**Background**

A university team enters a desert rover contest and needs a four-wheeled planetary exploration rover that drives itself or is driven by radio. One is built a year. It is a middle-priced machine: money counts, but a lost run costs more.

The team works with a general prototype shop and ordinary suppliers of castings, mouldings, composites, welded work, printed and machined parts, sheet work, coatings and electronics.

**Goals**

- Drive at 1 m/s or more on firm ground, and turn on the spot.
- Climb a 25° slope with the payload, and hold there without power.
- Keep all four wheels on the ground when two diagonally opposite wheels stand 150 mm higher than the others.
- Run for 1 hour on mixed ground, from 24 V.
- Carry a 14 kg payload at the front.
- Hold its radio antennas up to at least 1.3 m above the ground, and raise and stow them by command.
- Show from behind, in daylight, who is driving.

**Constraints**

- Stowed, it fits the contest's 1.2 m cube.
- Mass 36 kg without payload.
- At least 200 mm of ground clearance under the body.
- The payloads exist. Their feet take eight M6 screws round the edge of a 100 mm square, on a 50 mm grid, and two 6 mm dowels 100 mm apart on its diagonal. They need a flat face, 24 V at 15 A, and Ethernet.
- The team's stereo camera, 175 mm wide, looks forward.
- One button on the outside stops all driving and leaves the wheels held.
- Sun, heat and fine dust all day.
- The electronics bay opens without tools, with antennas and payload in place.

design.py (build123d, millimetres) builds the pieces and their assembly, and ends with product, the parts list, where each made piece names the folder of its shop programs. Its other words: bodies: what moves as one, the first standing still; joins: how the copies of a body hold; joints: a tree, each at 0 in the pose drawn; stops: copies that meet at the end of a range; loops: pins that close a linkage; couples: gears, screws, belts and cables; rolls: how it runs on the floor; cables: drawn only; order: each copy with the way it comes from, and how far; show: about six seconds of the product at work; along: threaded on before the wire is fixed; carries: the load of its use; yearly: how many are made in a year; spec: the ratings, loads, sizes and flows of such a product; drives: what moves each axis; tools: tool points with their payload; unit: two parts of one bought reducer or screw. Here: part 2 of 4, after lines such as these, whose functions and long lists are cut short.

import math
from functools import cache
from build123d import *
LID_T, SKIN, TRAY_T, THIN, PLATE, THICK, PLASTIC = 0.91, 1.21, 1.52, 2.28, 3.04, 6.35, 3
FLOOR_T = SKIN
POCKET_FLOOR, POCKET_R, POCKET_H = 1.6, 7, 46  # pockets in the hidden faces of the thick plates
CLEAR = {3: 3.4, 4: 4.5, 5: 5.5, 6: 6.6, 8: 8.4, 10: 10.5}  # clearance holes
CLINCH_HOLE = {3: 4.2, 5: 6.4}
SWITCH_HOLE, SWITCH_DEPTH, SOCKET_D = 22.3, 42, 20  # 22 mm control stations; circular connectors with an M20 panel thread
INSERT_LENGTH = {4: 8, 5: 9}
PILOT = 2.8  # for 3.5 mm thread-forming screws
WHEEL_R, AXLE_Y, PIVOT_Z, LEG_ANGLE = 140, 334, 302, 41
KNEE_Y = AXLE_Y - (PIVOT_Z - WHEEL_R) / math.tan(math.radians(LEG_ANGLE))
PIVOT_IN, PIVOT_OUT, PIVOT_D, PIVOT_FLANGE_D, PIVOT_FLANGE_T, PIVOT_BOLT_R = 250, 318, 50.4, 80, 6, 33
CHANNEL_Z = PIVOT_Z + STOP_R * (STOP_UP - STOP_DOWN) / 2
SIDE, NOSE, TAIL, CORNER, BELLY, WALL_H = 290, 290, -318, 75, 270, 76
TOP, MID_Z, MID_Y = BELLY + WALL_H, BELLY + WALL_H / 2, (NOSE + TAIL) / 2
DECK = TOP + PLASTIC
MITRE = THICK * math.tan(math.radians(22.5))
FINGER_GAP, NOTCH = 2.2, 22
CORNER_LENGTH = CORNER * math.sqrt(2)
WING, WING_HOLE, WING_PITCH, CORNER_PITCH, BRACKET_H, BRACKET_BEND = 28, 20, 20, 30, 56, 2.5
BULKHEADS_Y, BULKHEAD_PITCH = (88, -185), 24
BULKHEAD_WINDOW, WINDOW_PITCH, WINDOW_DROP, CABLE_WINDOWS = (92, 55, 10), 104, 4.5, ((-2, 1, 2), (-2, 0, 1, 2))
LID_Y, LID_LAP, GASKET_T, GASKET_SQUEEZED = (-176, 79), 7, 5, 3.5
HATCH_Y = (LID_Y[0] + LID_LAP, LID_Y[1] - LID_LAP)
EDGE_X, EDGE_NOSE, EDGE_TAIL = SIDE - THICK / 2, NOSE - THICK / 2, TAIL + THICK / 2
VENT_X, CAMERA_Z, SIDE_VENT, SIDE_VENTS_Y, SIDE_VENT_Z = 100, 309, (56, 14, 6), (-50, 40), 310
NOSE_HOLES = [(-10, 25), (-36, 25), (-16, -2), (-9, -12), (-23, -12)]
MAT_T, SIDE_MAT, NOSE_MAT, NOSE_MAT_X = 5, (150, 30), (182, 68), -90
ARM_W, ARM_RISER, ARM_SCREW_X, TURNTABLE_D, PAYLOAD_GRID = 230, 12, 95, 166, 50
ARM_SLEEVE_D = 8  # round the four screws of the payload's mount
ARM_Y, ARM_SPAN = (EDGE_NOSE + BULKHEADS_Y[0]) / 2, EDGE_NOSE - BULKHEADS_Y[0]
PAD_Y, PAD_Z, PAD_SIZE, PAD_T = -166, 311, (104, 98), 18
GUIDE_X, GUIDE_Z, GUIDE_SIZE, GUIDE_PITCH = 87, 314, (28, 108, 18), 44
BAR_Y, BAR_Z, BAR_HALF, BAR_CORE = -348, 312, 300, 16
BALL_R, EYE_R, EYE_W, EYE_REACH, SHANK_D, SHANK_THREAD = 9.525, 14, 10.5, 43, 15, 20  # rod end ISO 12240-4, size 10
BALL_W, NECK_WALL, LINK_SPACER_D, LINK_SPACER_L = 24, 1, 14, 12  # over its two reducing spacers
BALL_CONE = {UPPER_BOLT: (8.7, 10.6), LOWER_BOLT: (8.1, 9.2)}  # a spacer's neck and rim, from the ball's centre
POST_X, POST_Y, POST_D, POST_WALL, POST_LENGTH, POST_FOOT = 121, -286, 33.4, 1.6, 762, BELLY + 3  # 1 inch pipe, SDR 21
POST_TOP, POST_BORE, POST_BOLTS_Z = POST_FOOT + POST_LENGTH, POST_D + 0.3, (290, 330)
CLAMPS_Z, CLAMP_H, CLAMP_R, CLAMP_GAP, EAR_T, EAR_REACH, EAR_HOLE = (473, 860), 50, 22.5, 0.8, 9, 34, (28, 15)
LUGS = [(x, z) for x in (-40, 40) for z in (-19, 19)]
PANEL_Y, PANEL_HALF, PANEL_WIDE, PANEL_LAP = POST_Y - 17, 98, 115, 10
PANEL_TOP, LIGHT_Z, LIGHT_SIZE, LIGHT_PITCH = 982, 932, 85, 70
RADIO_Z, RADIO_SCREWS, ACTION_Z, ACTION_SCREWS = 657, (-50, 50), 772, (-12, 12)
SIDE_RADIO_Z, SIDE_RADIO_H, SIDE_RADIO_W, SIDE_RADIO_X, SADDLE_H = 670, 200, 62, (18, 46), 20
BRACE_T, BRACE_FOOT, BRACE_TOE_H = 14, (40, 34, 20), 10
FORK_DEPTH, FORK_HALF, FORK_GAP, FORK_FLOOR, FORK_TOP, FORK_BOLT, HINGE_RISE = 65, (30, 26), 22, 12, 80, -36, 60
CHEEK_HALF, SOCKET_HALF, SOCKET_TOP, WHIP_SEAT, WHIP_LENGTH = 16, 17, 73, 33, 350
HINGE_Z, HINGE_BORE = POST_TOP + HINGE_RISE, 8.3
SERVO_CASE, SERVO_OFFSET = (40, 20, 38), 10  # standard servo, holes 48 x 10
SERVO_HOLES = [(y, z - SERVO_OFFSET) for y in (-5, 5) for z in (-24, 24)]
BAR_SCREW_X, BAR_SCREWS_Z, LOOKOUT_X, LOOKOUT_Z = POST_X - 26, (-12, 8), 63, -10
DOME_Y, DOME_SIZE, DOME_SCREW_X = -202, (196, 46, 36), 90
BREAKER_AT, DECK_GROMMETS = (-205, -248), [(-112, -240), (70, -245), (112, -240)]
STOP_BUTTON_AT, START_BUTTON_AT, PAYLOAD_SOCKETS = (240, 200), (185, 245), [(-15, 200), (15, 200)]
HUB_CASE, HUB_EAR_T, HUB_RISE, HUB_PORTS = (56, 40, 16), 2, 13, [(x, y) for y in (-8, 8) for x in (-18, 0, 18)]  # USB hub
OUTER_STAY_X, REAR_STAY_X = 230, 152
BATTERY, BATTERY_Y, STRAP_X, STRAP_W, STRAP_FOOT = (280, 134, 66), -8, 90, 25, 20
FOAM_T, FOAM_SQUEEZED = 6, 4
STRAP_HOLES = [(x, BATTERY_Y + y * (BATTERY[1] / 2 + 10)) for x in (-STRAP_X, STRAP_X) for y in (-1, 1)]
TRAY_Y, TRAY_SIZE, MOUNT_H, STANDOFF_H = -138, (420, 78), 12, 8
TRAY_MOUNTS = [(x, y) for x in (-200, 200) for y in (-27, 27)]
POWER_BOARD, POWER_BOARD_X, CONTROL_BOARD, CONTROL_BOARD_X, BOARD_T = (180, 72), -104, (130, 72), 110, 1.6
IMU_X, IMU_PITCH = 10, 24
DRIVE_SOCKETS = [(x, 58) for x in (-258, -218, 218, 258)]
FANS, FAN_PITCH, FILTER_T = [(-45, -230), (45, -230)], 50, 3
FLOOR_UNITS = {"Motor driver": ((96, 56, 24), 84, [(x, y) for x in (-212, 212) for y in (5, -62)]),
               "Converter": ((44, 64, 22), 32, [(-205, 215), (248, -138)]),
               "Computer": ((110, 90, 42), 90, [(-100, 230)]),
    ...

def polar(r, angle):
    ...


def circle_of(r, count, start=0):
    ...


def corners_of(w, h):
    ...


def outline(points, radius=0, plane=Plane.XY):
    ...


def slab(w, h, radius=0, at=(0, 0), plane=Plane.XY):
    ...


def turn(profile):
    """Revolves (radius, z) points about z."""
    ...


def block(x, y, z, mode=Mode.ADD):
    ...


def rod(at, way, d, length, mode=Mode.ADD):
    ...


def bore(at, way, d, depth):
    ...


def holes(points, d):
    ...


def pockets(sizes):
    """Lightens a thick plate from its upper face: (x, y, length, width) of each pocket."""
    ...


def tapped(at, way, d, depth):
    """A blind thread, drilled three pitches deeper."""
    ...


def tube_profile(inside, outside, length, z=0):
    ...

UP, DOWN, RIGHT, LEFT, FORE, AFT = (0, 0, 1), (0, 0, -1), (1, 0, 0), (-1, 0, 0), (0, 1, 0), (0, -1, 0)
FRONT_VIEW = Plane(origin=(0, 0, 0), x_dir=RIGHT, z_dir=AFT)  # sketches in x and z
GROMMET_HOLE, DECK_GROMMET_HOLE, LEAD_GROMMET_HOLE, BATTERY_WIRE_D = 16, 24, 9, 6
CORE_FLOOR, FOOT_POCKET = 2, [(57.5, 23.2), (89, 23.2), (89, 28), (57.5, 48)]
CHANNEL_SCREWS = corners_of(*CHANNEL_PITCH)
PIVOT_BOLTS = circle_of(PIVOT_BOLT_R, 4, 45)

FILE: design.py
def make_bar_guide():
    w, h, t = GUIDE_SIZE
    with BuildPart() as guide:
        extrude(slab(w, h, 4), t)
        chamfer(guide.edges().group_by(Axis.Z)[-1], 2)
        for y in (MID_Z - GUIDE_Z - GUIDE_PITCH / 2, MID_Z - GUIDE_Z + GUIDE_PITCH / 2):
            holes([(0, y)], CLEAR[4])
            bore((0, y, 10), UP, 8.5, t)
    return guide.part


def make_rod_end():
    """The eye lies across z, the shank along x."""
    with BuildPart() as eye:
        Cylinder(EYE_R, EYE_W)
        block((0, EYE_R + 3), (1 - SHANK_D / 2, SHANK_D / 2 - 1), (-EYE_W / 2, EYE_W / 2))
        rod((EYE_R + 2, 0, 0), RIGHT, SHANK_D, EYE_REACH - EYE_R - 2)
        extrude(outline(circle_of(17 / math.sqrt(3), 6), plane=Plane.YZ.offset(EYE_REACH - 6.5)), 6.5)
        Sphere(BALL_R + 0.03, mode=Mode.SUBTRACT)
        bore((EYE_REACH, 0, 0), LEFT, 10, SHANK_THREAD)
    return eye.part


def make_rod_end_ball(bolt):
    """With its two spacers, whose cones clear the eye at full tilt."""
    neck, rim = BALL_CONE[bolt]
    end = [(bolt / 2 + NECK_WALL, neck), (LINK_SPACER_D / 2, rim), (LINK_SPACER_D / 2, BALL_W / 2), (0, BALL_W / 2)]
    with BuildPart() as ball:
        Sphere(BALL_R)
        turn(end + [(r, -z) for r, z in end[::-1]])
        holes([(0, 0)], bolt + 0.05)
    return ball.part


def make_link_spacer(length, bolt):
    """On a link's bolt: sets the ball off, so that the link leans as far to one side as to the other, or lines the foot core."""
    with BuildPart() as spacer:
        turn(tube_profile(CLEAR[bolt], LINK_SPACER_D, length))
    return spacer.part


# ---------------------------------------------------------------- body

END_LENGTH = 2 * (SIDE - CORNER - MITRE)  # inside faces, corner to corner
SIDE_LENGTH = NOSE - TAIL - 2 * (CORNER + MITRE)
BULKHEAD_LENGTH = 2 * (SIDE - THICK)
BRACKET_MIDDLE = CORNER_LENGTH - 2 * MITRE
EDGE_DEPTH, END_DEPTH = 10, 15
END_SCREWS_X, SIDE_SCREWS_Y, BULKHEAD_SCREWS_X = (-160, -50, 50, 160), (-100, 15), [WINDOW_PITCH * (k + 0.5) for k in range(-2, 2)]
LID_SCREWS_Y, FRONT_DECK_Y, NOSE_DECK_X, BULKHEAD_DECK_X, TAIL_DECK_X = (-90, 0), (105, 195), (-185, 185), (-190, 190), (-45, 45)
FLOOR_SCREWS = ([(x, y) for x in END_SCREWS_X for y in (EDGE_NOSE, EDGE_TAIL)] + [(x, y) for x in (-EDGE_X, EDGE_X) for y in SIDE_SCREWS_Y + (200,)]
                + [(x, y) for x in BULKHEAD_SCREWS_X for y in BULKHEADS_Y])
SILL_SCREWS = [(x, y) for x in (-EDGE_X, EDGE_X) for y in LID_SCREWS_Y]
REAR_INSERTS, FRONT_INSERTS = ([(x, y) for x in (-250, 0, 250)] for y in (HATCH_Y[0] + 2, HATCH_Y[1] - 2))
LID_SCREWS, DECK_INSERT_D = SILL_SCREWS + REAR_INSERTS + FRONT_INSERTS, 4.6
FRONT_DECK_SCREWS = [(x, y) for x in (-EDGE_X, EDGE_X) for y in FRONT_DECK_Y] + [(x, EDGE_NOSE) for x in NOSE_DECK_X] + [(x, BULKHEADS_Y[0]) for x in BULKHEAD_DECK_X]
REAR_DECK_SCREWS = [(x, EDGE_TAIL) for x in TAIL_DECK_X] + [(x, -232) for x in (-EDGE_X, EDGE_X)]
ARM_SCREWS = [(x, y) for x in (-ARM_SCREW_X, ARM_SCREW_X) for y in (EDGE_NOSE, BULKHEADS_Y[0])]
BRACE_X = POST_X + CLAMP_GAP + EAR_T
BRACE_SCREWS = [(s * (BRACE_X + BRACE_T / 2), BULKHEADS_Y[1]) for s in (-1, 1)]
DOME_SCREWS = [(x, BULKHEADS_Y[1]) for x in (-DOME_SCREW_X, DOME_SCREW_X)]
STAY_EYES = [(s * x, y) for s in (-1, 1) for x, y in ((OUTER_STAY_X, BULKHEADS_Y[1]), (REAR_STAY_X, EDGE_TAIL))]
TOP_M3, TOP_M4 = FRONT_DECK_SCREWS + REAR_DECK_SCREWS + DOME_SCREWS, ARM_SCREWS + BRACE_SCREWS + STAY_EYES
NOSE_CAMERA_SCREWS, NOSE_FRAME_SCREWS = (-45, 45), [(x, z) for x in (-66, 66) for z in (-21, 21)]


def edge_threads(across, value, origin=0):
    """The threads in the long edges of the wall whose middle lies at x or y = value: (place along it, height over its middle, size)."""
    k = "xy".index(across)
    rows = ((FLOOR_SCREWS, BELLY, 3), (TOP_M3, TOP, 3), (TOP_M4, TOP, 4), (SILL_SCREWS, DECK, 3))
    return [(p[1 - k] - origin, z - MID_Z, d) for points, z, d in rows for p in points if abs(p[k] - value) < 0.01]


def wing_holes(length):
    return [(s * (length / 2 - WING_HOLE), z) for s in (-1, 1) for z in (-WING_PITCH / 2, WING_PITCH / 2)]


# For each wall, lying flat: the threads in its edges, and those through its face
WALL_THREADS = {
    "front": (edge_threads("y", EDGE_NOSE), [(*p, 4) for p in wing_holes(END_LENGTH)]),
    "rear": (edge_threads("y", EDGE_TAIL), [(*p, 4) for p in wing_holes(END_LENGTH) + [(x, z) for x in (-GUIDE_X, GUIDE_X) for z in (-GUIDE_PITCH / 2, GUIDE_PITCH / 2)]]),
    "side": (edge_threads("x", EDGE_X, MID_Y), [(*p, 4) for p in wing_holes(SIDE_LENGTH)]
             + [(KNEE_Y - MID_Y + y, PIVOT_Z - MID_Z + z, 6) for y, z in PIVOT_BOLTS] + [(BULKHEADS_Y[0] - MID_Y + y, CHANNEL_Z - MID_Z + z, 5) for z, y in CHANNEL_SCREWS]),
    "front bulkhead": (edge_threads("y", BULKHEADS_Y[0]), []),
    "rear bulkhead": (edge_threads("y", BULKHEADS_Y[1]), [])}

# The pockets in each wall's inner face, clear of its threads and of what is screwed to it
WALL_POCKETS = {
    "front": [(-109, 0, 132, POCKET_H), (15, 0, 24, POCKET_H), (VENT_X, 0, 76, POCKET_H)],
    "rear": [(x, 0, 34, POCKET_H) for x in (-163, 163)],
    "side": [(-39.5, 0, 249, POCKET_H)],
    "corner": [(s * x, y, w, h) for s in (-1, 1) for x, y, w, h in ((21.5, 0, 31, 68), (35, -24.5, 28, 19), (35, 24.5, 28, 19))]}


def wall_blank(length, notch=8):
    """A wall with a notch in each end and rounded corners, lying flat."""
    end = [(length / 2 - x, y / 2) for x, y in ((0, -WALL_H), (0, -NOTCH), (notch, -NOTCH), (notch, NOTCH), (0, NOTCH), (0, WALL_H))]
    extrude(outline(end + [(-x, -y) for x, y in end], 1), THICK)


def wall_threads(name):
    edges, faces = WALL_THREADS[name]
    for x, y, d in edges:
        tapped((x, y, THICK / 2), AFT if y > 0 else FORE, d, EDGE_DEPTH)
    for x, y, d in faces:
        holes([(x, y)], d)


def make_front_wall():
    with BuildPart() as wall:
        wall_blank(END_LENGTH - 2 * FINGER_GAP)
        for x in (-VENT_X, VENT_X):
            extrude(outline([(x - 36, -22), (x + 36, -22), (x, 20)], 3), THICK, mode=Mode.SUBTRACT)
        holes([(VENT_X + x, CAMERA_Z - MID_Z) for x in NOSE_CAMERA_SCREWS], CLEAR[4])
        holes([(VENT_X + x, CAMERA_Z - MID_Z + z) for x, z in NOSE_FRAME_SCREWS], CLEAR[4])
        holes(NOSE_HOLES, CLEAR[5])
        wall_threads("front")
        pockets(WALL_POCKETS["front"])
    return wall.part


def make_rear_wall():
    with BuildPart() as wall:
        wall_blank(END_LENGTH - 2 * FINGER_GAP)
        holes([(0, BAR_Z - MID_Z)], 10.2)
        holes([(x, z - MID_Z) for x in (-POST_X, POST_X) for z in POST_BOLTS_Z], CLEAR[5])
        wall_threads("rear")
        pockets(WALL_POCKETS["rear"])
    return wall.part


def make_side_wall():
    """The left one; x runs forward."""
    with BuildPart() as wall:
        wall_blank(SIDE_LENGTH - 2 * FINGER_GAP)
        holes([(KNEE_Y - MID_Y, PIVOT_Z - MID_Z)], PIVOT_D + 0.2)
        holes([(y - MID_Y, z) for y in BULKHEADS_Y for z in (-BULKHEAD_PITCH / 2, BULKHEAD_PITCH / 2)], CLEAR[4])
        for y in SIDE_VENTS_Y:
            extrude(slab(*SIDE_VENT, (y - MID_Y, SIDE_VENT_Z - MID_Z)), THICK, mode=Mode.SUBTRACT)
        block((HATCH_Y[0] - MID_Y + 0.2, HATCH_Y[1] - MID_Y - 0.2), (0, DECK - MID_Z), (0, THICK))  # sill for the lid's gasket, level with the decks
        wall_threads("side")
        pockets(WALL_POCKETS["side"])
    return wall.part


def make_right_side_wall():
    left = make_side_wall()
    with BuildPart() as wall:
        mirror(left, Plane.YZ)
    return wall.part


def make_vent_mat(size):
    """Open-cell foam behind a wall's vents, stuck on round its edge."""
    with BuildPart() as mat:
        extrude(slab(*size, 4), MAT_T)
    return mat.part


def make_corner_wall():
    with BuildPart() as wall:
        wall_blank(CORNER_LENGTH, 13)
        holes([(0, -CORNER_PITCH / 2), (0, CORNER_PITCH / 2)], CLEAR[5])
        pockets(WALL_POCKETS["corner"])
    return wall.part


def bulkhead(name):
    with BuildPart() as wall:
        extrude(slab(BULKHEAD_LENGTH, WALL_H), THICK)
        for k in range(-2, 3):
            extrude(slab(*BULKHEAD_WINDOW, (WINDOW_PITCH * k, -WINDOW_DROP)), THICK, mode=Mode.SUBTRACT)
        for s in (-1, 1):
            for z in (-BULKHEAD_PITCH / 2, BULKHEAD_PITCH / 2):
                tapped((s * BULKHEAD_LENGTH / 2, z, THICK / 2), (-s, 0, 0), 4, END_DEPTH)
        wall_threads(name)
    return wall.part


def make_front_bulkhead():
    return bulkhead("front bulkhead")


def make_rear_bulkhead():
    return bulkhead("rear bulkhead")


def make_edge_trim():
    """Lines a bulkhead's window where cables pass."""
    w, h, r = BULKHEAD_WINDOW
    with BuildPart() as trim:
        for z in (-1, THICK):
            extrude(slab(w + 6, h + 6, r + 3, plane=Plane.XY.offset(z)), 1)
        extrude(slab(w, h, r), THICK)
        extrude(slab(w - 2, h - 2, r - 1), 2 * THICK, both=True, mode=Mode.SUBTRACT)
    return trim.part


def strip_section(points, thickness, radius, plane=Plane.XY):
    """A bent strip seen on edge: the points run along its right-hand face, and each bend has that inside radius."""
    ways = [(Vector(*b) - Vector(*a)).normalized() for a, b in zip(points, points[1:])]
    left = [Vector(-w.Y, w.X) for w in ways]
    shifts = [left[0], *((a + b) / (1 + a.dot(b)) for a, b in zip(left, left[1:])), left[-1]]
    near, far = [Vector(*p) for p in points], [Vector(*p) + s * thickness for p, s in zip(points, shifts)]
    with BuildSketch(plane, mode=Mode.PRIVATE) as section:
        Polygon(*near, *far[::-1], align=None)
        for k, (a, b) in enumerate(zip(ways, ways[1:]), 1):
            outside, inside = (near[k], far[k]) if a.cross(b).Z > 0 else (far[k], near[k])
            fillet(section.vertices().sort_by_distance(inside)[0], radius)
            fillet(section.vertices().sort_by_distance(outside)[0], radius + thickness)
    return section.sketch


BRACKET_LINE = [(s * (BRACKET_MIDDLE / 2 + x), z) for s, (x, z) in ((-1, polar(WING, 45)), (-1, (0, 0)), (1, (0, 0)), (1, polar(WING, 45)))]


def make_corner_bracket():
    """The middle lies on z = 0, the wings rise at 45 degrees."""
    half, (dx, dz) = BRACKET_MIDDLE / 2, polar(1, 45)
    with BuildPart() as bracket:
        extrude(strip_section(BRACKET_LINE, THIN, BRACKET_BEND, FRONT_VIEW), BRACKET_H / 2, both=True)
        holes([(0, -CORNER_PITCH / 2), (0, CORNER_PITCH / 2)], CLEAR[5])
        for s in (-1, 1):
            for y in (-WING_PITCH / 2, WING_PITCH / 2):
                bore((s * (half + WING_HOLE * dx), y, WING_HOLE * dz), (-s * dz, 0, dx), CLEAR[4], THIN)
    return bracket.part


def body_plan(y0, y1, screws):
    """The body's outline between two lines, with a lug round each screw on its edge."""
    x = SIDE - CORNER
    with BuildSketch(mode=Mode.PRIVATE) as plan:
        Polygon((x, TAIL), (SIDE, TAIL + CORNER), (SIDE, NOSE - CORNER), (x, NOSE), (-x, NOSE), (-SIDE, NOSE - CORNER), (-SIDE, TAIL + CORNER), (-x, TAIL), align=None)
        with Locations((0, (y0 + y1) / 2)):
            Rectangle(3 * SIDE, y1 - y0, mode=Mode.INTERSECT)
        with Locations(*screws):
            Circle(6)
    return plan.sketch


UNIT_SCREWS = [(x + s * pitch / 2, y) for _, pitch, places in FLOOR_UNITS.values() for x, y in places for s in (-1, 1)]
FAN_SCREWS = [(x + s * FAN_PITCH / 2, y + s * FAN_PITCH / 2) for x, y in FANS for s in (-1, 1)]
MOUNT_SCREWS = [(x, TRAY_Y + y) for x, y in TRAY_MOUNTS]
FOOT_PILOTS = [(-17, 22), (17, 22)]
FOOT_SCREWS = [(s * POST_X + x, POST_Y + y) for s in (-1, 1) for x, y in FOOT_PILOTS]


def make_floor():
    with BuildPart() as floor:
        extrude(body_plan(TAIL, NOSE, FLOOR_SCREWS), FLOOR_T)
        holes(FLOOR_SCREWS, CLEAR[3])
        holes(UNIT_SCREWS + FAN_SCREWS + MOUNT_SCREWS + FOOT_SCREWS, CLEAR[4])
        holes(STRAP_HOLES, CLINCH_HOLE[5])
        holes(DRIVE_SOCKETS, SOCKET_D + 0.2)
        with BuildSketch():
            for x, y in FANS:
                for k, length in zip(range(-2, 3), (30, 48, 52, 48, 30)):
                    with Locations((x, y + 10 * k)):
                        SlotOverall(length, 7)
        extrude(amount=FLOOR_T, mode=Mode.SUBTRACT)
    return floor.part


def make_front_deck():
    with BuildPart() as deck:
        extrude(body_plan(HATCH_Y[1], NOSE, FRONT_DECK_SCREWS + ARM_SCREWS + FRONT_INSERTS), PLASTIC)
        holes(FRONT_DECK_SCREWS, CLEAR[3])
        holes(ARM_SCREWS, ARM_SLEEVE_D + 0.3)
        holes(FRONT_INSERTS, DECK_INSERT_D)
        holes([STOP_BUTTON_AT, START_BUTTON_AT], SWITCH_HOLE)
        holes(PAYLOAD_SOCKETS, SOCKET_D + 0.2)
    return deck.part


BREAKER_PITCH, BREAKER_LEADS, GNSS_PITCH, GNSS_LEAD = 60, [(-14, 33), (14, 33)], 36, (40, -6)
LEAD_GROMMETS = [(BREAKER_AT[0] + x, BREAKER_AT[1] + y) for x, y in BREAKER_LEADS]


def make_rear_deck():
    with BuildPart() as deck:
        extrude(body_plan(TAIL, HATCH_Y[0], REAR_DECK_SCREWS + STAY_EYES + REAR_INSERTS), PLASTIC)
        holes(REAR_DECK_SCREWS + DOME_SCREWS + [(s * GNSS_PITCH / 2, DOME_Y - 3) for s in (-1, 1)], CLEAR[3])
        holes(BRACE_SCREWS + STAY_EYES + [(BREAKER_AT[0] + s * BREAKER_PITCH / 2, BREAKER_AT[1]) for s in (-1, 1)], CLEAR[4])
        holes([(-POST_X, POST_Y), (POST_X, POST_Y)], POST_D + 0.6)
        holes(DECK_GROMMETS, DECK_GROMMET_HOLE)  # USB and RJ45 plugs pass while the split grommets are out
        holes(LEAD_GROMMETS + [(GNSS_LEAD[0], DOME_Y + GNSS_LEAD[1])], LEAD_GROMMET_HOLE)
        holes(REAR_INSERTS, DECK_INSERT_D)
    return deck.part


def make_deck_insert():
    """Its flange lies under the deck, on z = 0."""
    with BuildPart() as insert:
        turn([(1.5, -0.8), (3.5, -0.8), (3.5, 0), (DECK_INSERT_D / 2, 0), (DECK_INSERT_D / 2, PLASTIC), (1.5, PLASTIC)])
    return insert.part


LID_W, LID_MIDDLE, LID_FLANGE, LID_BEND, LID_Z = LID_Y[1] - LID_Y[0], sum(LID_Y) / 2, 8, 1.5, DECK + GASKET_SQUEEZED
LID_HOLES = [(x, y - LID_MIDDLE) for x, y in LID_SCREWS]
LID_LINE = [(-LID_W / 2, LID_FLANGE), (-LID_W / 2, 0), (LID_W / 2, 0), (LID_W / 2, LID_FLANGE)]


def lid_lugs(thickness, hole):
    for x, y in LID_HOLES:
        rod((x, y, 0), UP, 12, thickness)
    holes(LID_HOLES, hole)


def make_lid():
    """Laps over both decks; its raised edges stiffen it, so that it presses the gasket between the screws."""
    with BuildPart() as lid:
        extrude(strip_section(LID_LINE, LID_T, LID_BEND, Plane.YZ), SIDE, both=True)
        lid_lugs(LID_T, CLEAR[3])
    return lid.part


def make_lid_gasket():
    """Closed-cell foam, which the lid squeezes by 30%."""
    with BuildPart() as gasket:
        extrude(slab(2 * SIDE, LID_W, 2), GASKET_T)
        extrude(slab(2 * (SIDE - LID_LAP), LID_W - 2 * LID_LAP, 4), GASKET_T, mode=Mode.SUBTRACT)
        lid_lugs(GASKET_T, CLEAR[4])
    return gasket.part


TURNTABLE_BOLTS, PAYLOAD_CORNERS = circle_of(70, 4), corners_of(2 * PAYLOAD_GRID, 2 * PAYLOAD_GRID)
PAYLOAD_HOLES, PAYLOAD_DOWELS, PAYLOAD_DOWEL_D = PAYLOAD_CORNERS + circle_of(PAYLOAD_GRID, 4), circle_of(PAYLOAD_GRID, 2, 45), 6
FLANGE_POCKET_R = 17
FLANGE_POCKETS = [(x, y, 2 * FLANGE_POCKET_R, 2 * FLANGE_POCKET_R) for x, y in circle_of(62, 8, 22.5)]  # in its underside
ARM_HOLES, COUNTERSINK_D = corners_of(2 * ARM_SCREW_X, ARM_SPAN), 13.8  # for ISO 10642 M6
COUNTERSINK_H, HEAD_SUNK = (COUNTERSINK_D - CLEAR[6]) / 2, COUNTERSINK_D / 2 - 1.12 * 6


def make_arm_riser():
    w = ARM_W - 2 * ARM_SCREW_X - 10
    with BuildPart() as riser:
        extrude(slab(w, ARM_SPAN + 14, 4), ARM_RISER)
        for s in (-1, 1):
            extrude(slab(w - 6, ARM_SPAN / 2 - 12, 3, (0, s * (ARM_SPAN / 4 - 4))), ARM_RISER - CORE_FLOOR, mode=Mode.SUBTRACT)
        holes([(0, -ARM_SPAN / 2), (0, ARM_SPAN / 2)], ARM_SLEEVE_D + 0.3)
    return riser.part


def make_riser_sleeve():
    """Takes a mount screw's force through the riser and the deck to the wall."""
    with BuildPart() as sleeve:
        turn(tube_profile(CLEAR[4], ARM_SLEEVE_D, PLASTIC + ARM_RISER))
    return sleeve.part


def make_arm_plate():
    with BuildPart() as plate:
        extrude(slab(ARM_W, ARM_SPAN + 16, 8), PLATE)
        holes([(0, 0)], 118)
        holes(ARM_HOLES, CLEAR[4])
        holes(TURNTABLE_BOLTS + PAYLOAD_CORNERS, CLEAR[6])
    return plate.part


def make_payload_flange():
    """M6 on a 50 mm grid and two 6 H7 dowel holes, for the arm or the science unit. Nothing stands above its face."""
    with BuildPart() as flange:
        turn(tube_profile(70, TURNTABLE_D, THICK))
        holes(TURNTABLE_BOLTS, CLEAR[6])
        with Locations(*level(TURNTABLE_BOLTS, THICK)):
            Cone(CLEAR[6] / 2, COUNTERSINK_D / 2, COUNTERSINK_H, align=(Align.CENTER, Align.CENTER, Align.MAX), mode=Mode.SUBTRACT)
        holes(PAYLOAD_HOLES, 6)
        holes(PAYLOAD_DOWELS, PAYLOAD_DOWEL_D)
        for x, y, d, _ in FLANGE_POCKETS:
            bore((x, y, 0), UP, d, THICK - POCKET_FLOOR)
    return flange.part


PAD_HOLES = [(BULKHEADS_Y[1] - PAD_Y, MID_Z - PAD_Z + z) for z in (-BULKHEAD_PITCH / 2, BULKHEAD_PITCH / 2)]


def side_pad(thickness):
    """x runs forward."""
    extrude(slab(*PAD_SIZE, 16), thickness)
    extrude(slab(13, 74, 6, (16, 0)), thickness, mode=Mode.SUBTRACT)
    holes(PAD_HOLES, CLEAR[4])


def make_side_pad():
    with BuildPart() as pad:
        side_pad(PAD_T)
        for x, w in ((-37, 20), (-3, 15), (37, 19)):
            extrude(slab(w, 74, 6, (x, 0)), PAD_T, mode=Mode.SUBTRACT)  # under the wear plate
    return pad.part


def make_wear_plate():
    with BuildPart() as plate:
        side_pad(PLATE)
    return plate.part


NOSE_CAMERA, NOSE_FRAME = (175, 30, 20), (192, 52, 22)


def make_camera_frame():
    with BuildPart() as frame:
        extrude(slab(*NOSE_FRAME[:2], 10), NOSE_FRAME[2])
        chamfer(frame.edges().group_by(Axis.Z)[-1], 2)
        extrude(slab(NOSE_CAMERA[0] + 1, NOSE_CAMERA[1] + 1, 13), NOSE_FRAME[2], mode=Mode.SUBTRACT)
        for x, y in NOSE_FRAME_SCREWS:
            bore((x, y, 0), UP, PILOT, 12)
    return frame.part


def make_stereo_camera():
    with BuildPart() as camera:
        extrude(slab(*NOSE_CAMERA[:2], 12.5), NOSE_CAMERA[2])
        for x in (-60, 60):
            bore((x, 0, NOSE_CAMERA[2]), DOWN, 18, 2)
            rod((x, 0, NOSE_CAMERA[2] - 2), UP, 10, 1.5)
        for x in NOSE_CAMERA_SCREWS:
            bore((x, 0, 0), UP, 4, 8)
    return camera.part


# ---------------------------------------------------------------- electronics bay

CRADLE_SIDE, CRADLE_BEND = 24, 1.5
CRADLE_HALF, CRADLE_W = BATTERY[0] / 2 + CRADLE_BEND + SKIN, BATTERY[1] + 2 * STRAP_FOOT + 4
CRADLE_LINE = [(-CRADLE_HALF, CRADLE_SIDE), (-CRADLE_HALF, 0), (CRADLE_HALF, 0), (CRADLE_HALF, CRADLE_SIDE)]
CRADLE_WINDOW = (BATTERY[0] - 50, BATTERY[1] - 30, 10)


def make_battery_cradle():
    with BuildPart() as cradle:
        extrude(strip_section(CRADLE_LINE, SKIN, CRADLE_BEND, FRONT_VIEW), CRADLE_W / 2, both=True)
        extrude(slab(*CRADLE_WINDOW), SKIN, mode=Mode.SUBTRACT)
        holes([(x, y - BATTERY_Y) for x, y in STRAP_HOLES], CLEAR[5])
    return cradle.part


STRAP_HALF, STRAP_TOP = BATTERY[1] / 2 + 0.5, BATTERY[2] + FOAM_SQUEEZED
STRAP_LINE = [(-STRAP_HALF - STRAP_FOOT, 0), (-STRAP_HALF, 0), (-STRAP_HALF, STRAP_TOP), (STRAP_HALF, STRAP_TOP), (STRAP_HALF, 0), (STRAP_HALF + STRAP_FOOT, 0)]


def make_battery_strap():
    with BuildPart() as strap:
        extrude(strip_section(STRAP_LINE, SKIN, CRADLE_BEND, FRONT_VIEW), STRAP_W / 2, both=True)
        holes([(y - BATTERY_Y, 0) for _, y in STRAP_HOLES[:2]], CLEAR[5])
    return strap.part


def make_foam_pad():
    """Under a strap, which squeezes it by a third."""
    with BuildPart() as pad:
        extrude(slab(BATTERY[1] - 14, STRAP_W), -FOAM_T)
    return pad.part


def make_battery():
    with BuildPart() as battery:
        extrude(slab(BATTERY[1], BATTERY[2], 4, (0, BATTERY[2] / 2), Plane.YZ), BATTERY[0] / 2, both=True)
        block((-BATTERY[0] / 2 - 10, -BATTERY[0] / 2), (-62, -40), (36, 47))  # XT90 socket
    return battery.part


def board_holes(size):
    """A long board has two more in the middle, where its fuses are pushed in."""
    w, d = size[0] - 10, size[1] - 10
    return corners_of(w, d) + ([(0, -d / 2), (0, d / 2)] if w > 150 else [])


TRAY_STANDOFFS = [(x0 + x, y) for x0, size in ((POWER_BOARD_X, POWER_BOARD), (CONTROL_BOARD_X, CONTROL_BOARD)) for x, y in board_holes(size)]


def make_tray():
    with BuildPart() as tray:
        extrude(slab(*TRAY_SIZE, 5), TRAY_T)
        for x, size in ((POWER_BOARD_X, POWER_BOARD), (CONTROL_BOARD_X, CONTROL_BOARD)):
            extrude(slab(size[0] - 30, size[1] - 30, 8, (x, 0)), TRAY_T, mode=Mode.SUBTRACT)
        holes(TRAY_MOUNTS, CLEAR[4])
        holes(TRAY_STANDOFFS, CLINCH_HOLE[3])
        holes([(IMU_X - IMU_PITCH / 2, 0), (IMU_X + IMU_PITCH / 2, 0)], CLEAR[3])
    return tray.part


def bare_board(size):
    with BuildPart() as board:
        extrude(slab(*size), BOARD_T)
        holes(board_holes(size), 3.2)
    return board.part


def make_power_board():
    return bare_board(POWER_BOARD)


def make_control_board():
    return bare_board(CONTROL_BOARD)


def make_unit(size, pitch, thread=4, fins=0):
    """A cased unit with two threads in its underside and a socket strip on top."""
    w, d, h = size
    with BuildPart() as unit:
        extrude(slab(w, d, 3), h)
        block((6 - w / 2, w / 2 - 6), (-d / 2, -d / 2 + 8), (h - 6, h), Mode.SUBTRACT)
        for k in range(fins):
            x = (k - (fins - 1) / 2) * (w - 16) / fins
            block((x - 2, x + 2), (12 - d / 2, d / 2), (h - 7, h), Mode.SUBTRACT)
        for x in (-pitch / 2, pitch / 2):
            bore((x, 0, 0), UP, thread, 8)
    return unit.part


def make_fan():
    with BuildPart() as fan:
        extrude(slab(60, 60, 4), 20)
        holes([(0, 0)], 56)
        block((-29, 29), (-2, 2), (0, 4))
        rod((0, 0, 0), UP, 26, 18)
        with PolarLocations(20, 7):
            with Locations((0, 0, 11)):
                Box(15, 10, 1.2, rotation=(35, 0, 0))
        for s in (-1, 1):
            bore((s * FAN_PITCH / 2, s * FAN_PITCH / 2, 0), UP, 4, 10)
    return fan.part


def make_fan_filter():
    """A frame with two crossed bars, under the floor."""
    with BuildPart() as frame:
        extrude(slab(62, 62, 5), FILTER_T)
        with BuildSketch():
            Circle(28)
            with PolarLocations(0, 2, 0, 180):
                Rectangle(60, 3, mode=Mode.SUBTRACT)
        extrude(amount=FILTER_T, mode=Mode.SUBTRACT)
        holes(corners_of(FAN_PITCH, FAN_PITCH), CLEAR[4])
    return frame.part


SOCKET_THREAD, SOCKET_NOSE, PLUG_AXIS, PLUG_REACH = 12, (18, 2.5, 10), 19, 26  # the nose: diameter, from, to


def make_socket():
    """The outside of the panel is z = 0."""
    d, start, end = SOCKET_NOSE
    with BuildPart() as socket:
        turn([(0, -SOCKET_THREAD), (SOCKET_D / 2, -SOCKET_THREAD), (SOCKET_D / 2, 0), (12.5, 0), (12.5, start), (d / 2, start), (d / 2, end), (0, end)])
    return socket.part


def make_drive_plug():
    """Angled, so that its cable stays close under the floor; it leaves along x."""
    d, start, end = SOCKET_NOSE
    with BuildPart() as plug:
        turn([(0, end), (d / 2, end), (d / 2, start + 1), (12, start + 1), (12, 13), (8.5, 15), (8.5, PLUG_AXIS + 5), (6, PLUG_AXIS + 7.5), (0, PLUG_AXIS + 7.5)])
        rod((0, 0, PLUG_AXIS), RIGHT, 14, PLUG_REACH)
    return plug.part


def make_breaker():
    with BuildPart() as breaker:
        extrude(slab(76, 48, 12), 7)
        extrude(slab(48, 46, 10), 30, taper=6)
        for x, y in BREAKER_LEADS:
            rod((x, 16, 18), FORE, 12, 22)
        holes([(-BREAKER_PITCH / 2, 0), (BREAKER_PITCH / 2, 0)], CLEAR[4])
    return breaker.part


def make_breaker_button():
    with BuildPart() as button:
        turn([(0, 0), (4.5, 0), (4.5, 8), (3, 10), (0, 10)])
    return button.part


def make_switch():
    """The face of the deck is z = 0."""
    with BuildPart() as switch:
        turn([(0, -SWITCH_DEPTH), (10, -SWITCH_DEPTH), (10, -16), (11, -16), (11, 0), (15, 0), (15, 8), (9, 14), (0, 14)])
    return switch.part


def make_stop_button():
    with BuildPart() as button:
        turn([(0, 0), (7, 0), (7, 6), (20, 8), (20, 13), (14, 17), (0, 18)])
    return button.part


def make_start_button():
    with BuildPart() as button:
        turn([(0, 0), (8, 0), (8, 2), (6.5, 3), (0, 3)])
    return button.part


# ---------------------------------------------------------------- mast

POST_HOLES_ALONG = [z - POST_FOOT for z in POST_BOLTS_Z] + [POST_LENGTH + FORK_BOLT]
SADDLES_Z = (-(SIDE_RADIO_H - SADDLE_H) / 2, (SIDE_RADIO_H - SADDLE_H) / 2)
CRUSH_SLEEVE, SLEEVE_HOLE = (6, 0.8, POST_D - 0.3), 6.2  # diameter, wall, length
POST_HOLES_ACROSS = [SIDE_RADIO_Z + z - POST_FOOT for z in SADDLES_Z]

def make_post():
    with BuildPart() as post:
        turn(tube_profile(POST_D - 2 * POST_WALL, POST_D, POST_LENGTH))
        for z in POST_HOLES_ALONG:
            bore((0, -POST_D, z), FORE, CLEAR[5], 2 * POST_D)
        for z in POST_HOLES_ACROSS:
            bore((-POST_D, 0, z), RIGHT, SLEEVE_HOLE, 2 * POST_D)
    return post.part


def make_crush_sleeve():
    """Keeps the radio housing's screws from crushing the post."""
    d, wall, length = CRUSH_SLEEVE
    with BuildPart() as sleeve:
        turn(tube_profile(d - 2 * wall, d, length))
    return sleeve.part


FOOT_BACK, FOOT_FRONT = TAIL + THICK - POST_Y, 30


def make_mast_foot():
    # The post's socket under the deck
    with BuildPart() as foot:
        extrude(slab(46, FOOT_FRONT - FOOT_BACK, 4, (0, (FOOT_FRONT + FOOT_BACK) / 2)), WALL_H)
        bore((0, 0, POST_FOOT - BELLY), UP, POST_BORE, WALL_H)
        holes([(0, 0)], 8)
        for s in (-1, 1):
            extrude(outline([(s * 9, 22), (s * 24, 10), (s * 24, FOOT_FRONT), (s * 9, FOOT_FRONT)], plane=Plane.XY.offset(18)), WALL_H, dir=UP, mode=Mode.SUBTRACT)
        for z in POST_BOLTS_Z:
            bore((0, FOOT_BACK, z - BELLY), FORE, CLEAR[5], 60)
            bore((0, FOOT_FRONT, z - BELLY), AFT, 6, INSERT_LENGTH[5])
        for x, y in FOOT_PILOTS:
            bore((x, y, 0), UP, PILOT, 14)
    return foot.part


EAR_HOLES = [(y * EAR_HOLE[0], z * EAR_HOLE[1]) for y in (-1, 1) for z in (-1, 1)]
CLAMP_BAR_Y = (-EAR_REACH, PANEL_Y - PLASTIC - POST_Y)


def clamp_half(x, way):
    """Half a collar round the post at x, on the side given by way."""
    with BuildSketch(mode=Mode.PRIVATE) as half:
        with Locations((x, 0)):
            Circle(CLAMP_R)
            with Locations((way * (CLAMP_GAP + EAR_T / 2), 0)):
                RectangleRounded(EAR_T, 2 * EAR_REACH, 1.5)
            with Locations((way * (CLAMP_GAP - 50), 0)):
                Rectangle(100, 100, mode=Mode.SUBTRACT)
            Circle(POST_D / 2, mode=Mode.SUBTRACT)
    return half.sketch


def make_cross_clamp():
    end = POST_X - CLAMP_GAP - EAR_T + 1
    with BuildPart() as clamp:
        with BuildSketch(FRONT_VIEW.offset(-CLAMP_BAR_Y[1])):
            Rectangle(2 * end, 38)
            with Locations(*LUGS):
                RegularPolygon(6, 6, major_radius=False)
            with Locations((-95, 0), (95, 0)):
                RectangleRounded(14, 11, 2, mode=Mode.SUBTRACT)
        extrude(amount=CLAMP_BAR_Y[1] - CLAMP_BAR_Y[0])
        for s in (-1, 1):
            extrude(clamp_half(s * POST_X, -s), CLAMP_H / 2, both=True)
            for y, z in EAR_HOLES:
                bore((s * (POST_X - CLAMP_GAP), y, z), (-s, 0, 0), 5, EAR_T + 3)
        for x, z in LUGS:
            bore((x, 0, z), AFT, CLEAR[4], EAR_REACH)
    return clamp.part


def make_clamp_cap():
    with BuildPart() as cap:
        extrude(clamp_half(0, 1), CLAMP_H / 2, both=True)
        for y, z in EAR_HOLES:
            bore((0, y, z), RIGHT, CLEAR[4], CLAMP_R)
        bore((0, -EAR_REACH - 3, 0), RIGHT, 16, CLAMP_R)
    return cap.part


BRACE_TOP, BRACE_TOE = CLAMPS_Z[0] + CLAMP_H / 2 - 3 - DECK, BULKHEADS_Y[1] - POST_Y


def make_brace():
    """Lying flat: x runs forward from the post's axis, y up from the deck."""
    back = CLAMP_R - 1
    with BuildPart() as brace:
        extrude(outline([(back, 0), (BRACE_TOE + 7, 0), (BRACE_TOE + 7, BRACE_TOE_H), (BRACE_TOE - 7, BRACE_TOE_H), (back + 22, BRACE_TOP), (back, BRACE_TOP)], 2), BRACE_T)
        extrude(outline([(back + 16, 10), (BRACE_TOE - 23, 10), (back + 16, BRACE_TOP - 30)], 3), BRACE_T, mode=Mode.SUBTRACT)
        holes([(EAR_HOLE[0], CLAMPS_Z[0] - DECK + s * EAR_HOLE[1]) for s in (-1, 1)], CLEAR[4])
        bore((BRACE_TOE, 0, BRACE_T / 2), FORE, CLEAR[4], 12)
    return brace.part


def make_brace_foot():
    """A shoe over the brace's toe; its screw lies on z."""
    w, d, h = BRACE_FOOT
    half = BRACE_T / 2 + 0.2
    with BuildPart() as foot:
        extrude(slab(w, d, 2, (0, 7 - d / 2)), h)
        block((-half, half), (-d, 7), (0, BRACE_TOE_H), Mode.SUBTRACT)
        block((-half, half), (-d, -6), (0, h), Mode.SUBTRACT)
        for s in (-1, 1):
            extrude(slab(w / 2 - half - 4, d - 4, 1, (s * (w / 2 + half) / 2, 7 - d / 2)), h - CORE_FLOOR, mode=Mode.SUBTRACT)
        holes([(0, 0)], CLEAR[4])
    return foot.part


def lug_holes(clamp, side):
    return [(x, CLAMPS_Z[clamp] + z) for x, z in LUGS if z * side > 0]


def panel(points, screws, small=()):
    """Drawn with y as the height above the ground, less that of its lower edge."""
    foot = min(z for _, z in points)
    with BuildPart() as sheet:
        extrude(outline([(x, z - foot) for x, z in points + [(-x, z) for x, z in points[::-1]]], 3), PLASTIC)
        holes([(x, z - foot) for x, z in screws], CLEAR[4])
        if small:
            holes([(x, z - foot) for x, z in small], CLEAR[3])
    return sheet.part


PANELS_Z = (DECK + 4, CLAMPS_Z[0] + PANEL_LAP, CLAMPS_Z[1] + PANEL_LAP)
LIGHT_SCREWS = corners_of(LIGHT_PITCH, LIGHT_PITCH)


def make_lower_panel():
    return panel([(PANEL_HALF, PANELS_Z[0]), (PANEL_HALF, CLAMPS_Z[0] - PANEL_LAP)], lug_holes(0, -1))


def make_main_panel():
    low, high = CLAMPS_Z[0] + CLAMP_H / 2 + 3, 802
    return panel([(PANEL_HALF, PANELS_Z[1]), (PANEL_HALF, low), (PANEL_WIDE, low), (PANEL_WIDE, high), (PANEL_HALF, high), (PANEL_HALF, CLAMPS_Z[1] - PANEL_LAP)],
                 lug_holes(0, 1) + lug_holes(1, -1) + [(0, RADIO_Z + z) for z in RADIO_SCREWS] + [(x, ACTION_Z) for x in ACTION_SCREWS])


def make_top_panel():
    return panel([(PANEL_HALF, PANELS_Z[2]), (PANEL_HALF, PANEL_TOP)], lug_holes(1, 1), [(x, LIGHT_Z + z) for x, z in LIGHT_SCREWS])


def make_status_light():
    with BuildPart() as light:
        extrude(slab(LIGHT_SIZE, LIGHT_SIZE, 3), 8)
        with Locations((0, 0, 8)):
            with GridLocations(10, 10, 8, 8):
                Box(7, 7, 3)
        for x, y in LIGHT_SCREWS:
            bore((x, y, 0), UP, 3, 6)
    return light.part


def make_usb_hub():
    """Its ears lie on y = 0, under the light's lower screws; z points forward from the panel."""
    with BuildPart() as hub:
        extrude(slab(*HUB_CASE[:2], 3, (0, HUB_RISE)), HUB_CASE[2])
        extrude(slab(LIGHT_PITCH + 12, 12, 3), HUB_EAR_T)
        holes([(-LIGHT_PITCH / 2, 0), (LIGHT_PITCH / 2, 0)], CLEAR[3])
        for x, y in HUB_PORTS:
            extrude(slab(13, 6, 0, (x, HUB_RISE + y), Plane.XY.offset(HUB_CASE[2] - 2)), 2, mode=Mode.SUBTRACT)
    return hub.part


def make_radio():
    """Network radio on its mounting spine; z points forward from the panel."""
    with BuildPart() as radio:
        extrude(slab(30, 130, 6), 14)
        extrude(slab(80, 30, 8, (0, 29), FRONT_VIEW), 82, both=True)
        for x in (-20, 20):
            rod((x, 82, 29), FORE, 8, 12)
        for y in RADIO_SCREWS:
            bore((0, y, 0), UP, 4, 9)
    return radio.part


def make_action_camera():
    """On its tilting foot; z points forward from the panel."""
    with BuildPart() as camera:
        extrude(slab(40, 24, 4), 12)
        block((-8, 8), (-6, 22), (12, 40))
        with Locations(Location((0, 40, 46), (20, 0, 0))):
            Box(66, 46, 28)
            with Locations((-15, 6, 16)):
                Box(28, 28, 6)
                with Locations((0, 0, 3)):
                    Cylinder(9, 3, mode=Mode.SUBTRACT)
        for x in ACTION_SCREWS:
            bore((x, 0, 0), UP, 4, 9)
    return camera.part


SMALL_CAMERA_SCREWS, HOLDER_T = (-14, 14), 4


def make_camera_holder():
    """Bridges the upper clamp in front of the panels."""
    with BuildPart() as holder:
        extrude(slab(100, 52, 6), HOLDER_T)
        extrude(slab(50, 36, 3, plane=Plane.XY.offset(HOLDER_T)), 16)
        extrude(slab(42, 28, 2, plane=Plane.XY.offset(HOLDER_T)), 16, mode=Mode.SUBTRACT)
        holes(LUGS, CLEAR[4])
        holes([(x, 0) for x in SMALL_CAMERA_SCREWS], CLEAR[3])
        block((-30, -20), (-4, 4), (10, 20), Mode.SUBTRACT)  # way for the lead
    return holder.part


def make_mast_camera():
    with BuildPart() as camera:
        extrude(slab(40, 26, 2), 14)
        rod((0, 0, 14), UP, 14, 12)
        for x in SMALL_CAMERA_SCREWS:
            bore((x, 0, 0), UP, 3, 7)
    return camera.part


def make_lookout_camera():
    """Hangs behind the crossbar; z = 0 is the bar's rear face, through which the lens looks."""
    with BuildPart() as camera:
        extrude(slab(35, 46, 3), -26)
        rod((0, 0, 0), UP, 14, 9)
        for x in SMALL_CAMERA_SCREWS:
            bore((x, 0, 0), DOWN, 3, 7)
    return camera.part


SIDE_RADIO, SIDE_RADIO_SCREWS, RADIO_WALL = (130, 44, 22.5), (-50, 50), 2.4
RADIO_LID_HOLES, RADIO_LEADS = [(-55, -16), (55, 16)], (12, 25)
RADIO_SEAM, SEAM_W, SEAM_DEPTH = [(SIDE_RADIO_H / 2, 6), (-30, 6), (-52, -SIDE_RADIO_W / 2)], 1, 0.6


def make_radio_housing():
    """Lying on its outer face: x runs along the post, z toward it; the open side faces the post."""
    depth, axis = SIDE_RADIO_X[1] - SIDE_RADIO_X[0], SIDE_RADIO_X[1]
    inside = SIDE_RADIO_H - 2 * SADDLE_H
    with BuildPart() as housing:
        extrude(slab(SIDE_RADIO_H, SIDE_RADIO_W, 4), depth)
        chamfer(housing.edges().group_by(Axis.Z)[0], 2)
        extrude(slab(inside, SIDE_RADIO_W - 2 * RADIO_WALL, 2, plane=Plane.XY.offset(RADIO_WALL)), depth, mode=Mode.SUBTRACT)
        for x in SADDLES_Z:
            extrude(slab(SADDLE_H, 46, 2, (x, 0), Plane.XY.offset(depth)), axis - depth - 3)
            bore((x - SADDLE_H / 2, 0, axis), RIGHT, POST_D, SADDLE_H)
            bore((x, 0, axis), DOWN, 5, POST_D / 2 + INSERT_LENGTH[4] + 6)
            for y in RADIO_LEADS:
                bore((x - SADDLE_H / 2, y, 12), RIGHT, 6, SADDLE_H)
        holes([(x, 0) for x in SIDE_RADIO_SCREWS], CLEAR[3])
        with BuildSketch():
            with BuildLine():
                Polyline(*RADIO_SEAM)
                offset(amount=SEAM_W / 2, side=Side.BOTH)
            make_face()
        extrude(amount=SEAM_DEPTH, mode=Mode.SUBTRACT)
    return housing.part


def make_side_radio():
    with BuildPart() as radio:
        extrude(slab(*SIDE_RADIO[:2], 3), SIDE_RADIO[2])
        for x in SIDE_RADIO_SCREWS:
            bore((x, 0, 0), UP, 3, 7)
        for x, y in RADIO_LID_HOLES:
            bore((x, y, SIDE_RADIO[2]), DOWN, 3, 7)
    return radio.part


def make_radio_lid():
    with BuildPart() as lid:
        extrude(slab(SIDE_RADIO_H - 2 * SADDLE_H - 0.6, SIDE_RADIO_W - 2 * RADIO_WALL - 0.6, 2), PLASTIC)
        holes(RADIO_LID_HOLES, CLEAR[3])
    return lid.part


def make_antenna_fork():
    """z = 0 at the top of the post; the servo's cheek is at +x."""
    w, d = 2 * FORK_HALF[0], 2 * FORK_HALF[1]
    with BuildPart() as fork:
        loft([slab(42, 42, 20.5, plane=Plane.XY.offset(-FORK_DEPTH)), slab(54, 49, 18, plane=Plane.XY.offset(11 - FORK_DEPTH)), slab(w, d, 13, plane=Plane.XY.offset(23 - FORK_DEPTH))])
        extrude(slab(w, d, 13, plane=Plane.XY.offset(23 - FORK_DEPTH)), FORK_TOP + FORK_DEPTH - 23)
        block((-FORK_GAP, FORK_GAP), (-d, d), (FORK_FLOOR, FORK_TOP), Mode.SUBTRACT)
        for s in (-1, 1):
            extrude(outline([(s * FORK_HALF[1], FORK_FLOOR), (s * CHEEK_HALF, 36), (s * CHEEK_HALF, FORK_TOP), (s * FORK_HALF[1], FORK_TOP)], plane=Plane.YZ), w, both=True, mode=Mode.SUBTRACT)
        revolve(outline([(0, -FORK_DEPTH), (POST_BORE / 2 + 0.8, -FORK_DEPTH), (POST_BORE / 2, 1 - FORK_DEPTH), (POST_BORE / 2, 0), (POST_BORE / 2 - 2, 0), (5, FORK_FLOOR - 2), (5, FORK_FLOOR), (0, FORK_FLOOR)],
                        plane=Plane.XZ), Axis.Z, mode=Mode.SUBTRACT)
        bore((0, -d, FORK_BOLT), FORE, CLEAR[5], 2 * d)
        middle = HINGE_RISE - SERVO_OFFSET
        block((FORK_GAP, w), (-SERVO_CASE[1] / 2 - 0.3, SERVO_CASE[1] / 2 + 0.3), (middle - SERVO_CASE[0] / 2 - 0.3, middle + SERVO_CASE[0] / 2 + 0.3), Mode.SUBTRACT)
        for y, z in SERVO_HOLES:
            bore((FORK_GAP, y, HINGE_RISE + z), RIGHT, PILOT - 0.5, w)
        bore((0, 0, HINGE_RISE), LEFT, HINGE_BORE, w)
        for z in BAR_SCREWS_Z:
            bore((BAR_SCREW_X - POST_X, -d, HINGE_RISE + z), FORE, PILOT - 0.5, 2 * d)
    return fork.part


HORN_X, HORN_L, HORN_W, WHIP_SCREW, COAX_WAY, COAX_WINDOW = 12, 16, 8, 55, 11, (6, 30)


def make_antenna_socket():
    """The hinge runs along x through the origin."""
    with BuildPart() as socket:
        block((-SOCKET_HALF, SOCKET_HALF), (-13, 13), (-24, 20))
        chamfer(socket.edges().filter_by(Axis.X).group_by(Axis.Z)[0], 6)
        loft([slab(2 * SOCKET_HALF, 26, 1, plane=Plane.XY.offset(20)), slab(26, 26, 12.5, plane=Plane.XY.offset(38))])
        extrude(slab(26, 26, 12.5, plane=Plane.XY.offset(38)), SOCKET_TOP - 38)
        rod((0, 8, WHIP_SCREW), FORE, 10, 8)
        bore((0, 0, WHIP_SEAT), UP, 15.3, SOCKET_TOP)
        bore((0, 0, sum(COAX_WINDOW) / 2), UP, COAX_WAY - 0.5, WHIP_SEAT)  # this bore and the window pass the whip's RP-SMA plug, 9.2 over its corners
        extrude(slab(COAX_WAY, COAX_WINDOW[1] - COAX_WINDOW[0], 3, (0, sum(COAX_WINDOW) / 2), FRONT_VIEW), 20, both=True, mode=Mode.SUBTRACT)
        bore((-SOCKET_HALF, 0, 0), RIGHT, CLEAR[3], 2 * SOCKET_HALF)
        extrude(slab(HORN_W + 0.2, HORN_L + HORN_W + 0.2, 4, (0, -HORN_L / 2), Plane.YZ.offset(HORN_X)), SOCKET_HALF, mode=Mode.SUBTRACT)
        bore((0, 0, WHIP_SCREW), FORE, 5, 20)
    return socket.part


def make_servo_case():
    """The output shaft lies on z, and points to -z; the tabs bear on z = 0."""
    l, w, h = SERVO_CASE
    with BuildPart() as case:
        extrude(slab(w, l, 1.5, (0, -SERVO_OFFSET), Plane.XY.offset(-9)), h)
        extrude(slab(w - 1, 55, 2, (0, -SERVO_OFFSET)), 2.5)
        holes(SERVO_HOLES, 3.4)
        bore((0, 0, -9), UP, 6.1, 10)
    return case.part


def make_servo_horn():
    inner = HORN_X - FORK_HALF[0]
    with BuildPart() as horn:
        extrude(slab(HORN_W, HORN_L + HORN_W, 3.9, (0, -HORN_L / 2), Plane.XY.offset(inner)), 5)
        rod((0, 0, inner), UP, 6, -inner + 0.9)
        bore((0, 0, inner), UP, 3, 10)
    return horn.part


SLEEVE_L = FORK_HALF[0] - SOCKET_HALF + 0.3
SLEEVE_PROFILE = [(CLEAR[3] / 2, 0), (3.7, 0), (4, 0.3), (4, SLEEVE_L), (6, SLEEVE_L), (6, SLEEVE_L + 2), (CLEAR[3] / 2, SLEEVE_L + 2)]


def make_hinge_sleeve():
    with BuildPart() as sleeve:
        turn(SLEEVE_PROFILE)
    return sleeve.part


def make_whip():
    with BuildPart() as whip:
        turn([(0, 0), (7.5, 0), (7.5, 60), (6.8, 66), (5, WHIP_LENGTH - 3), (3, WHIP_LENGTH), (0, WHIP_LENGTH)])
    return whip.part


def make_crossbar():
    """y = 0 at the height of the hinges."""
    end = POST_X - FORK_GAP + 1
    half = [(36, -6), (42, -24), (end, -24), (end, 15)]
    with BuildPart() as bar:
        extrude(outline(half + [(-x, y) for x, y in half[::-1]], 2), THIN)
        holes([(s * BAR_SCREW_X, z) for s in (-1, 1) for z in BAR_SCREWS_Z], CLEAR[3])
        holes([(s * LOOKOUT_X + x, LOOKOUT_Z) for s in (-1, 1) for x in SMALL_CAMERA_SCREWS], CLEAR[3])
        holes([(s * LOOKOUT_X, LOOKOUT_Z) for s in (-1, 1)], 15)
    return bar.part


def make_receiver_cover():
    """Upside down: the roof lies on z = 0. The satellite receiver sees through it."""
    w, d, h = DOME_SIZE
    with BuildPart() as cover:
        extrude(slab(w, d, 5), h)
        chamfer(cover.edges().group_by(Axis.Z)[0], 1.5)
        extrude(slab(w - 5, d - 5, 3, plane=Plane.XY.offset(2.4)), h, mode=Mode.SUBTRACT)
        for x, y in DOME_SCREWS:
            rod((x, y - DOME_Y, 2), UP, 11.6, h - 2)
            holes([(x, y - DOME_Y)], CLEAR[3])
    return cover.part


def make_eye_bolt(d, length, collar=3):
    with BuildPart() as bolt:
        rod((0, 0, 0), DOWN, d, length)
        rod((0, 0, 0), UP, 2 * d, collar)
        with Locations(Location((0, 0, collar + 6), (90, 0, 0))):
            Torus(6, 1.8)
    return bolt.part


def make_eye_nut():
    with BuildPart() as nut:
        rod((0, 0, 0), UP, 12, 10)
        with Locations(Location((0, 0, 15), (90, 0, 0))):
            Torus(6, 1.8)
        bore((0, 0, 0), UP, 5, 9)
    return nut.part


TURNBUCKLE_L, ROPE_D, ROPE_LOOP_R, STROP_L = 110, 1.5, 4.5, 220


def make_turnbuckle():
    with BuildPart() as buckle:
        extrude(slab(11, 56, 4, (0, TURNBUCKLE_L / 2), FRONT_VIEW), 3.5, both=True)
        extrude(slab(5, 42, 2, (0, TURNBUCKLE_L / 2), FRONT_VIEW), 4, both=True, mode=Mode.SUBTRACT)
        for z, way in ((7, UP), (TURNBUCKLE_L - 7, DOWN)):
            with Locations(Location((0, 0, z), (90, 0, 0))):
                Torus(6, 1.6)
            rod((0, 0, z + 6 * way[2]), way, 3, 28)
    return buckle.part


def make_strop():
    """The lower rope of a stay, with a loop at each end."""
    with BuildPart() as strop:
        rod((0, 0, ROPE_LOOP_R), UP, ROPE_D - 0.1, STROP_L - 2 * ROPE_LOOP_R)
        with Locations(Location((0, 0, 0), (90, 0, 0)), Location((0, 0, STROP_L), (0, 90, 0))):
            Torus(ROPE_LOOP_R, ROPE_D / 2)
    return strop.part


def make_rope_clip():
    with BuildPart() as clip:
        extrude(slab(20, 9, 3), 8)
        for x in (-6, 6):
            rod((x, -8, 4), FORE, 4, 18)
        holes([(0, 0)], ROPE_D - 0.1)
    return clip.part


# ---------------------------------------------------------------- fasteners

CAP_HEAD = {3: (5.5, 2.5), 4: (7, 3), 5: (8.5, 4), 6: (10, 5), 8: (13, 6)}  # ISO 4762: head, key
BUTTON_HEAD = {3: (5.7, 1.65, 2), 4: (7.6, 2.2, 2.5), 5: (9.5, 2.75, 3), 6: (10.5, 3.3, 4)}  # ISO 7380: head, height, key
LOCK_NUT = {4: (7, 3.2, 5), 5: (8, 4.7, 6.2), 6: (10, 5.2, 7), 8: (13, 6.8, 9.2), 10: (16, 8.4, 11.4)}  # ISO 10511: flats, hexagon, height


def hexagon(flats, z, height, mode=Mode.ADD):
    extrude(outline(circle_of(flats / math.sqrt(3), 6), plane=Plane.XY.offset(z)), height, mode=mode)


def make_cap_screw(d, length):
    head, key = CAP_HEAD[d]
    with BuildPart() as screw:
        turn([(0, -length), (0.38 * d, -length), (d / 2, 0.12 * d - length), (d / 2, 0), (head / 2, 0), (head / 2, 0.9 * d), (0.45 * head, d), (0, d)])
        hexagon(key, 0.45 * d, d, Mode.SUBTRACT)
    return screw.part


def make_button_screw(d, length):
    head, height, key = BUTTON_HEAD[d]
    with BuildPart() as screw:
        turn([(0, -length), (0.38 * d, -length), (d / 2, 0.12 * d - length), (d / 2, 0), (head / 2, 0), (head / 2, 0.15 * height), (0.43 * head, 0.55 * height), (0.24 * head, height), (0, height)])
        hexagon(key, 0.4 * height, height, Mode.SUBTRACT)
    return screw.part


def make_countersunk_screw(d, length):
    with BuildPart() as screw:
        turn([(0, -length), (0.38 * d, -length), (d / 2, 0.12 * d - length), (d / 2, -0.62 * d), (1.12 * d, 0), (0, 0)])
        hexagon(BUTTON_HEAD[d][2], -0.44 * d, d, Mode.SUBTRACT)
    return screw.part


def make_tapping_screw(d, length):
    with BuildPart() as screw:
        turn([(0, -length), (0.1 * d, -length), (d / 2, 0.8 * d - length), (d / 2, 0), (0.95 * d, 0), (0.95 * d, 0.48 * d), (0.62 * d, 0.83 * d), (0, 0.83 * d)])
    return screw.part


def make_set_screw():
    with BuildPart() as screw:
        turn([(0, -8), (1.4, -8), (2, -7.4), (2, 0), (0, 0)])
        hexagon(2, -2.5, 3, Mode.SUBTRACT)
    return screw.part


def make_thumb_screw():
    with BuildPart() as screw:
        turn([(0, -10), (1.5, -10), (1.5, 0), (3, 0), (3, 3), (6, 3), (6, 6), (0, 6)])
    return screw.part


def make_lock_nut(d):
    flats, height, whole = LOCK_NUT[d]
    with BuildPart() as nut:
        hexagon(flats, 0, height)
        turn([(0, height), (0.47 * flats, height), (0.4 * flats, whole), (0, whole)])
        holes([(0, 0)], d)
    return nut.part


def make_thin_nut(d, flats, height):
    with BuildPart() as nut:
        hexagon(flats, 0, height)
        holes([(0, 0)], d)
    return nut.part


def make_clinch_nut():
    with BuildPart() as nut:
        turn([(2.5, -0.9), (3.2, -0.9), (3.2, 0), (4.35, 0), (4.35, 2), (2.5, 2)])
    return nut.part


def make_insert(d):
    with BuildPart() as insert:
        turn(tube_profile(d, d + 1, INSERT_LENGTH[d], -INSERT_LENGTH[d]))
    return insert.part


LINK_ROD = 65


def make_link_rod():
    with BuildPart() as link:
        turn([(0, 0), (4.3, 0), (5, -0.7), (5, 0.7 - LINK_ROD), (4.3, -LINK_ROD), (0, -LINK_ROD)])
    return link.part


# ---------------------------------------------------------------- where each copy goes, and in which order

PLACES, BODIES, JOINS = {}, {"body": []}, []
SIDES, ENDS = {"left": -1, "right": 1}, {"front": 1, "rear": -1}


def at(origin=(0, 0, 0), z=UP, x=None):
    return Plane(origin=origin, x_dir=x, z_dir=z).location


def back(way):
    return tuple(-v for v in way)


def level(points, z):
    return [(x, y, z) for x, y in points]


def rounded(vector):
    return [round(v, 4) for v in vector]
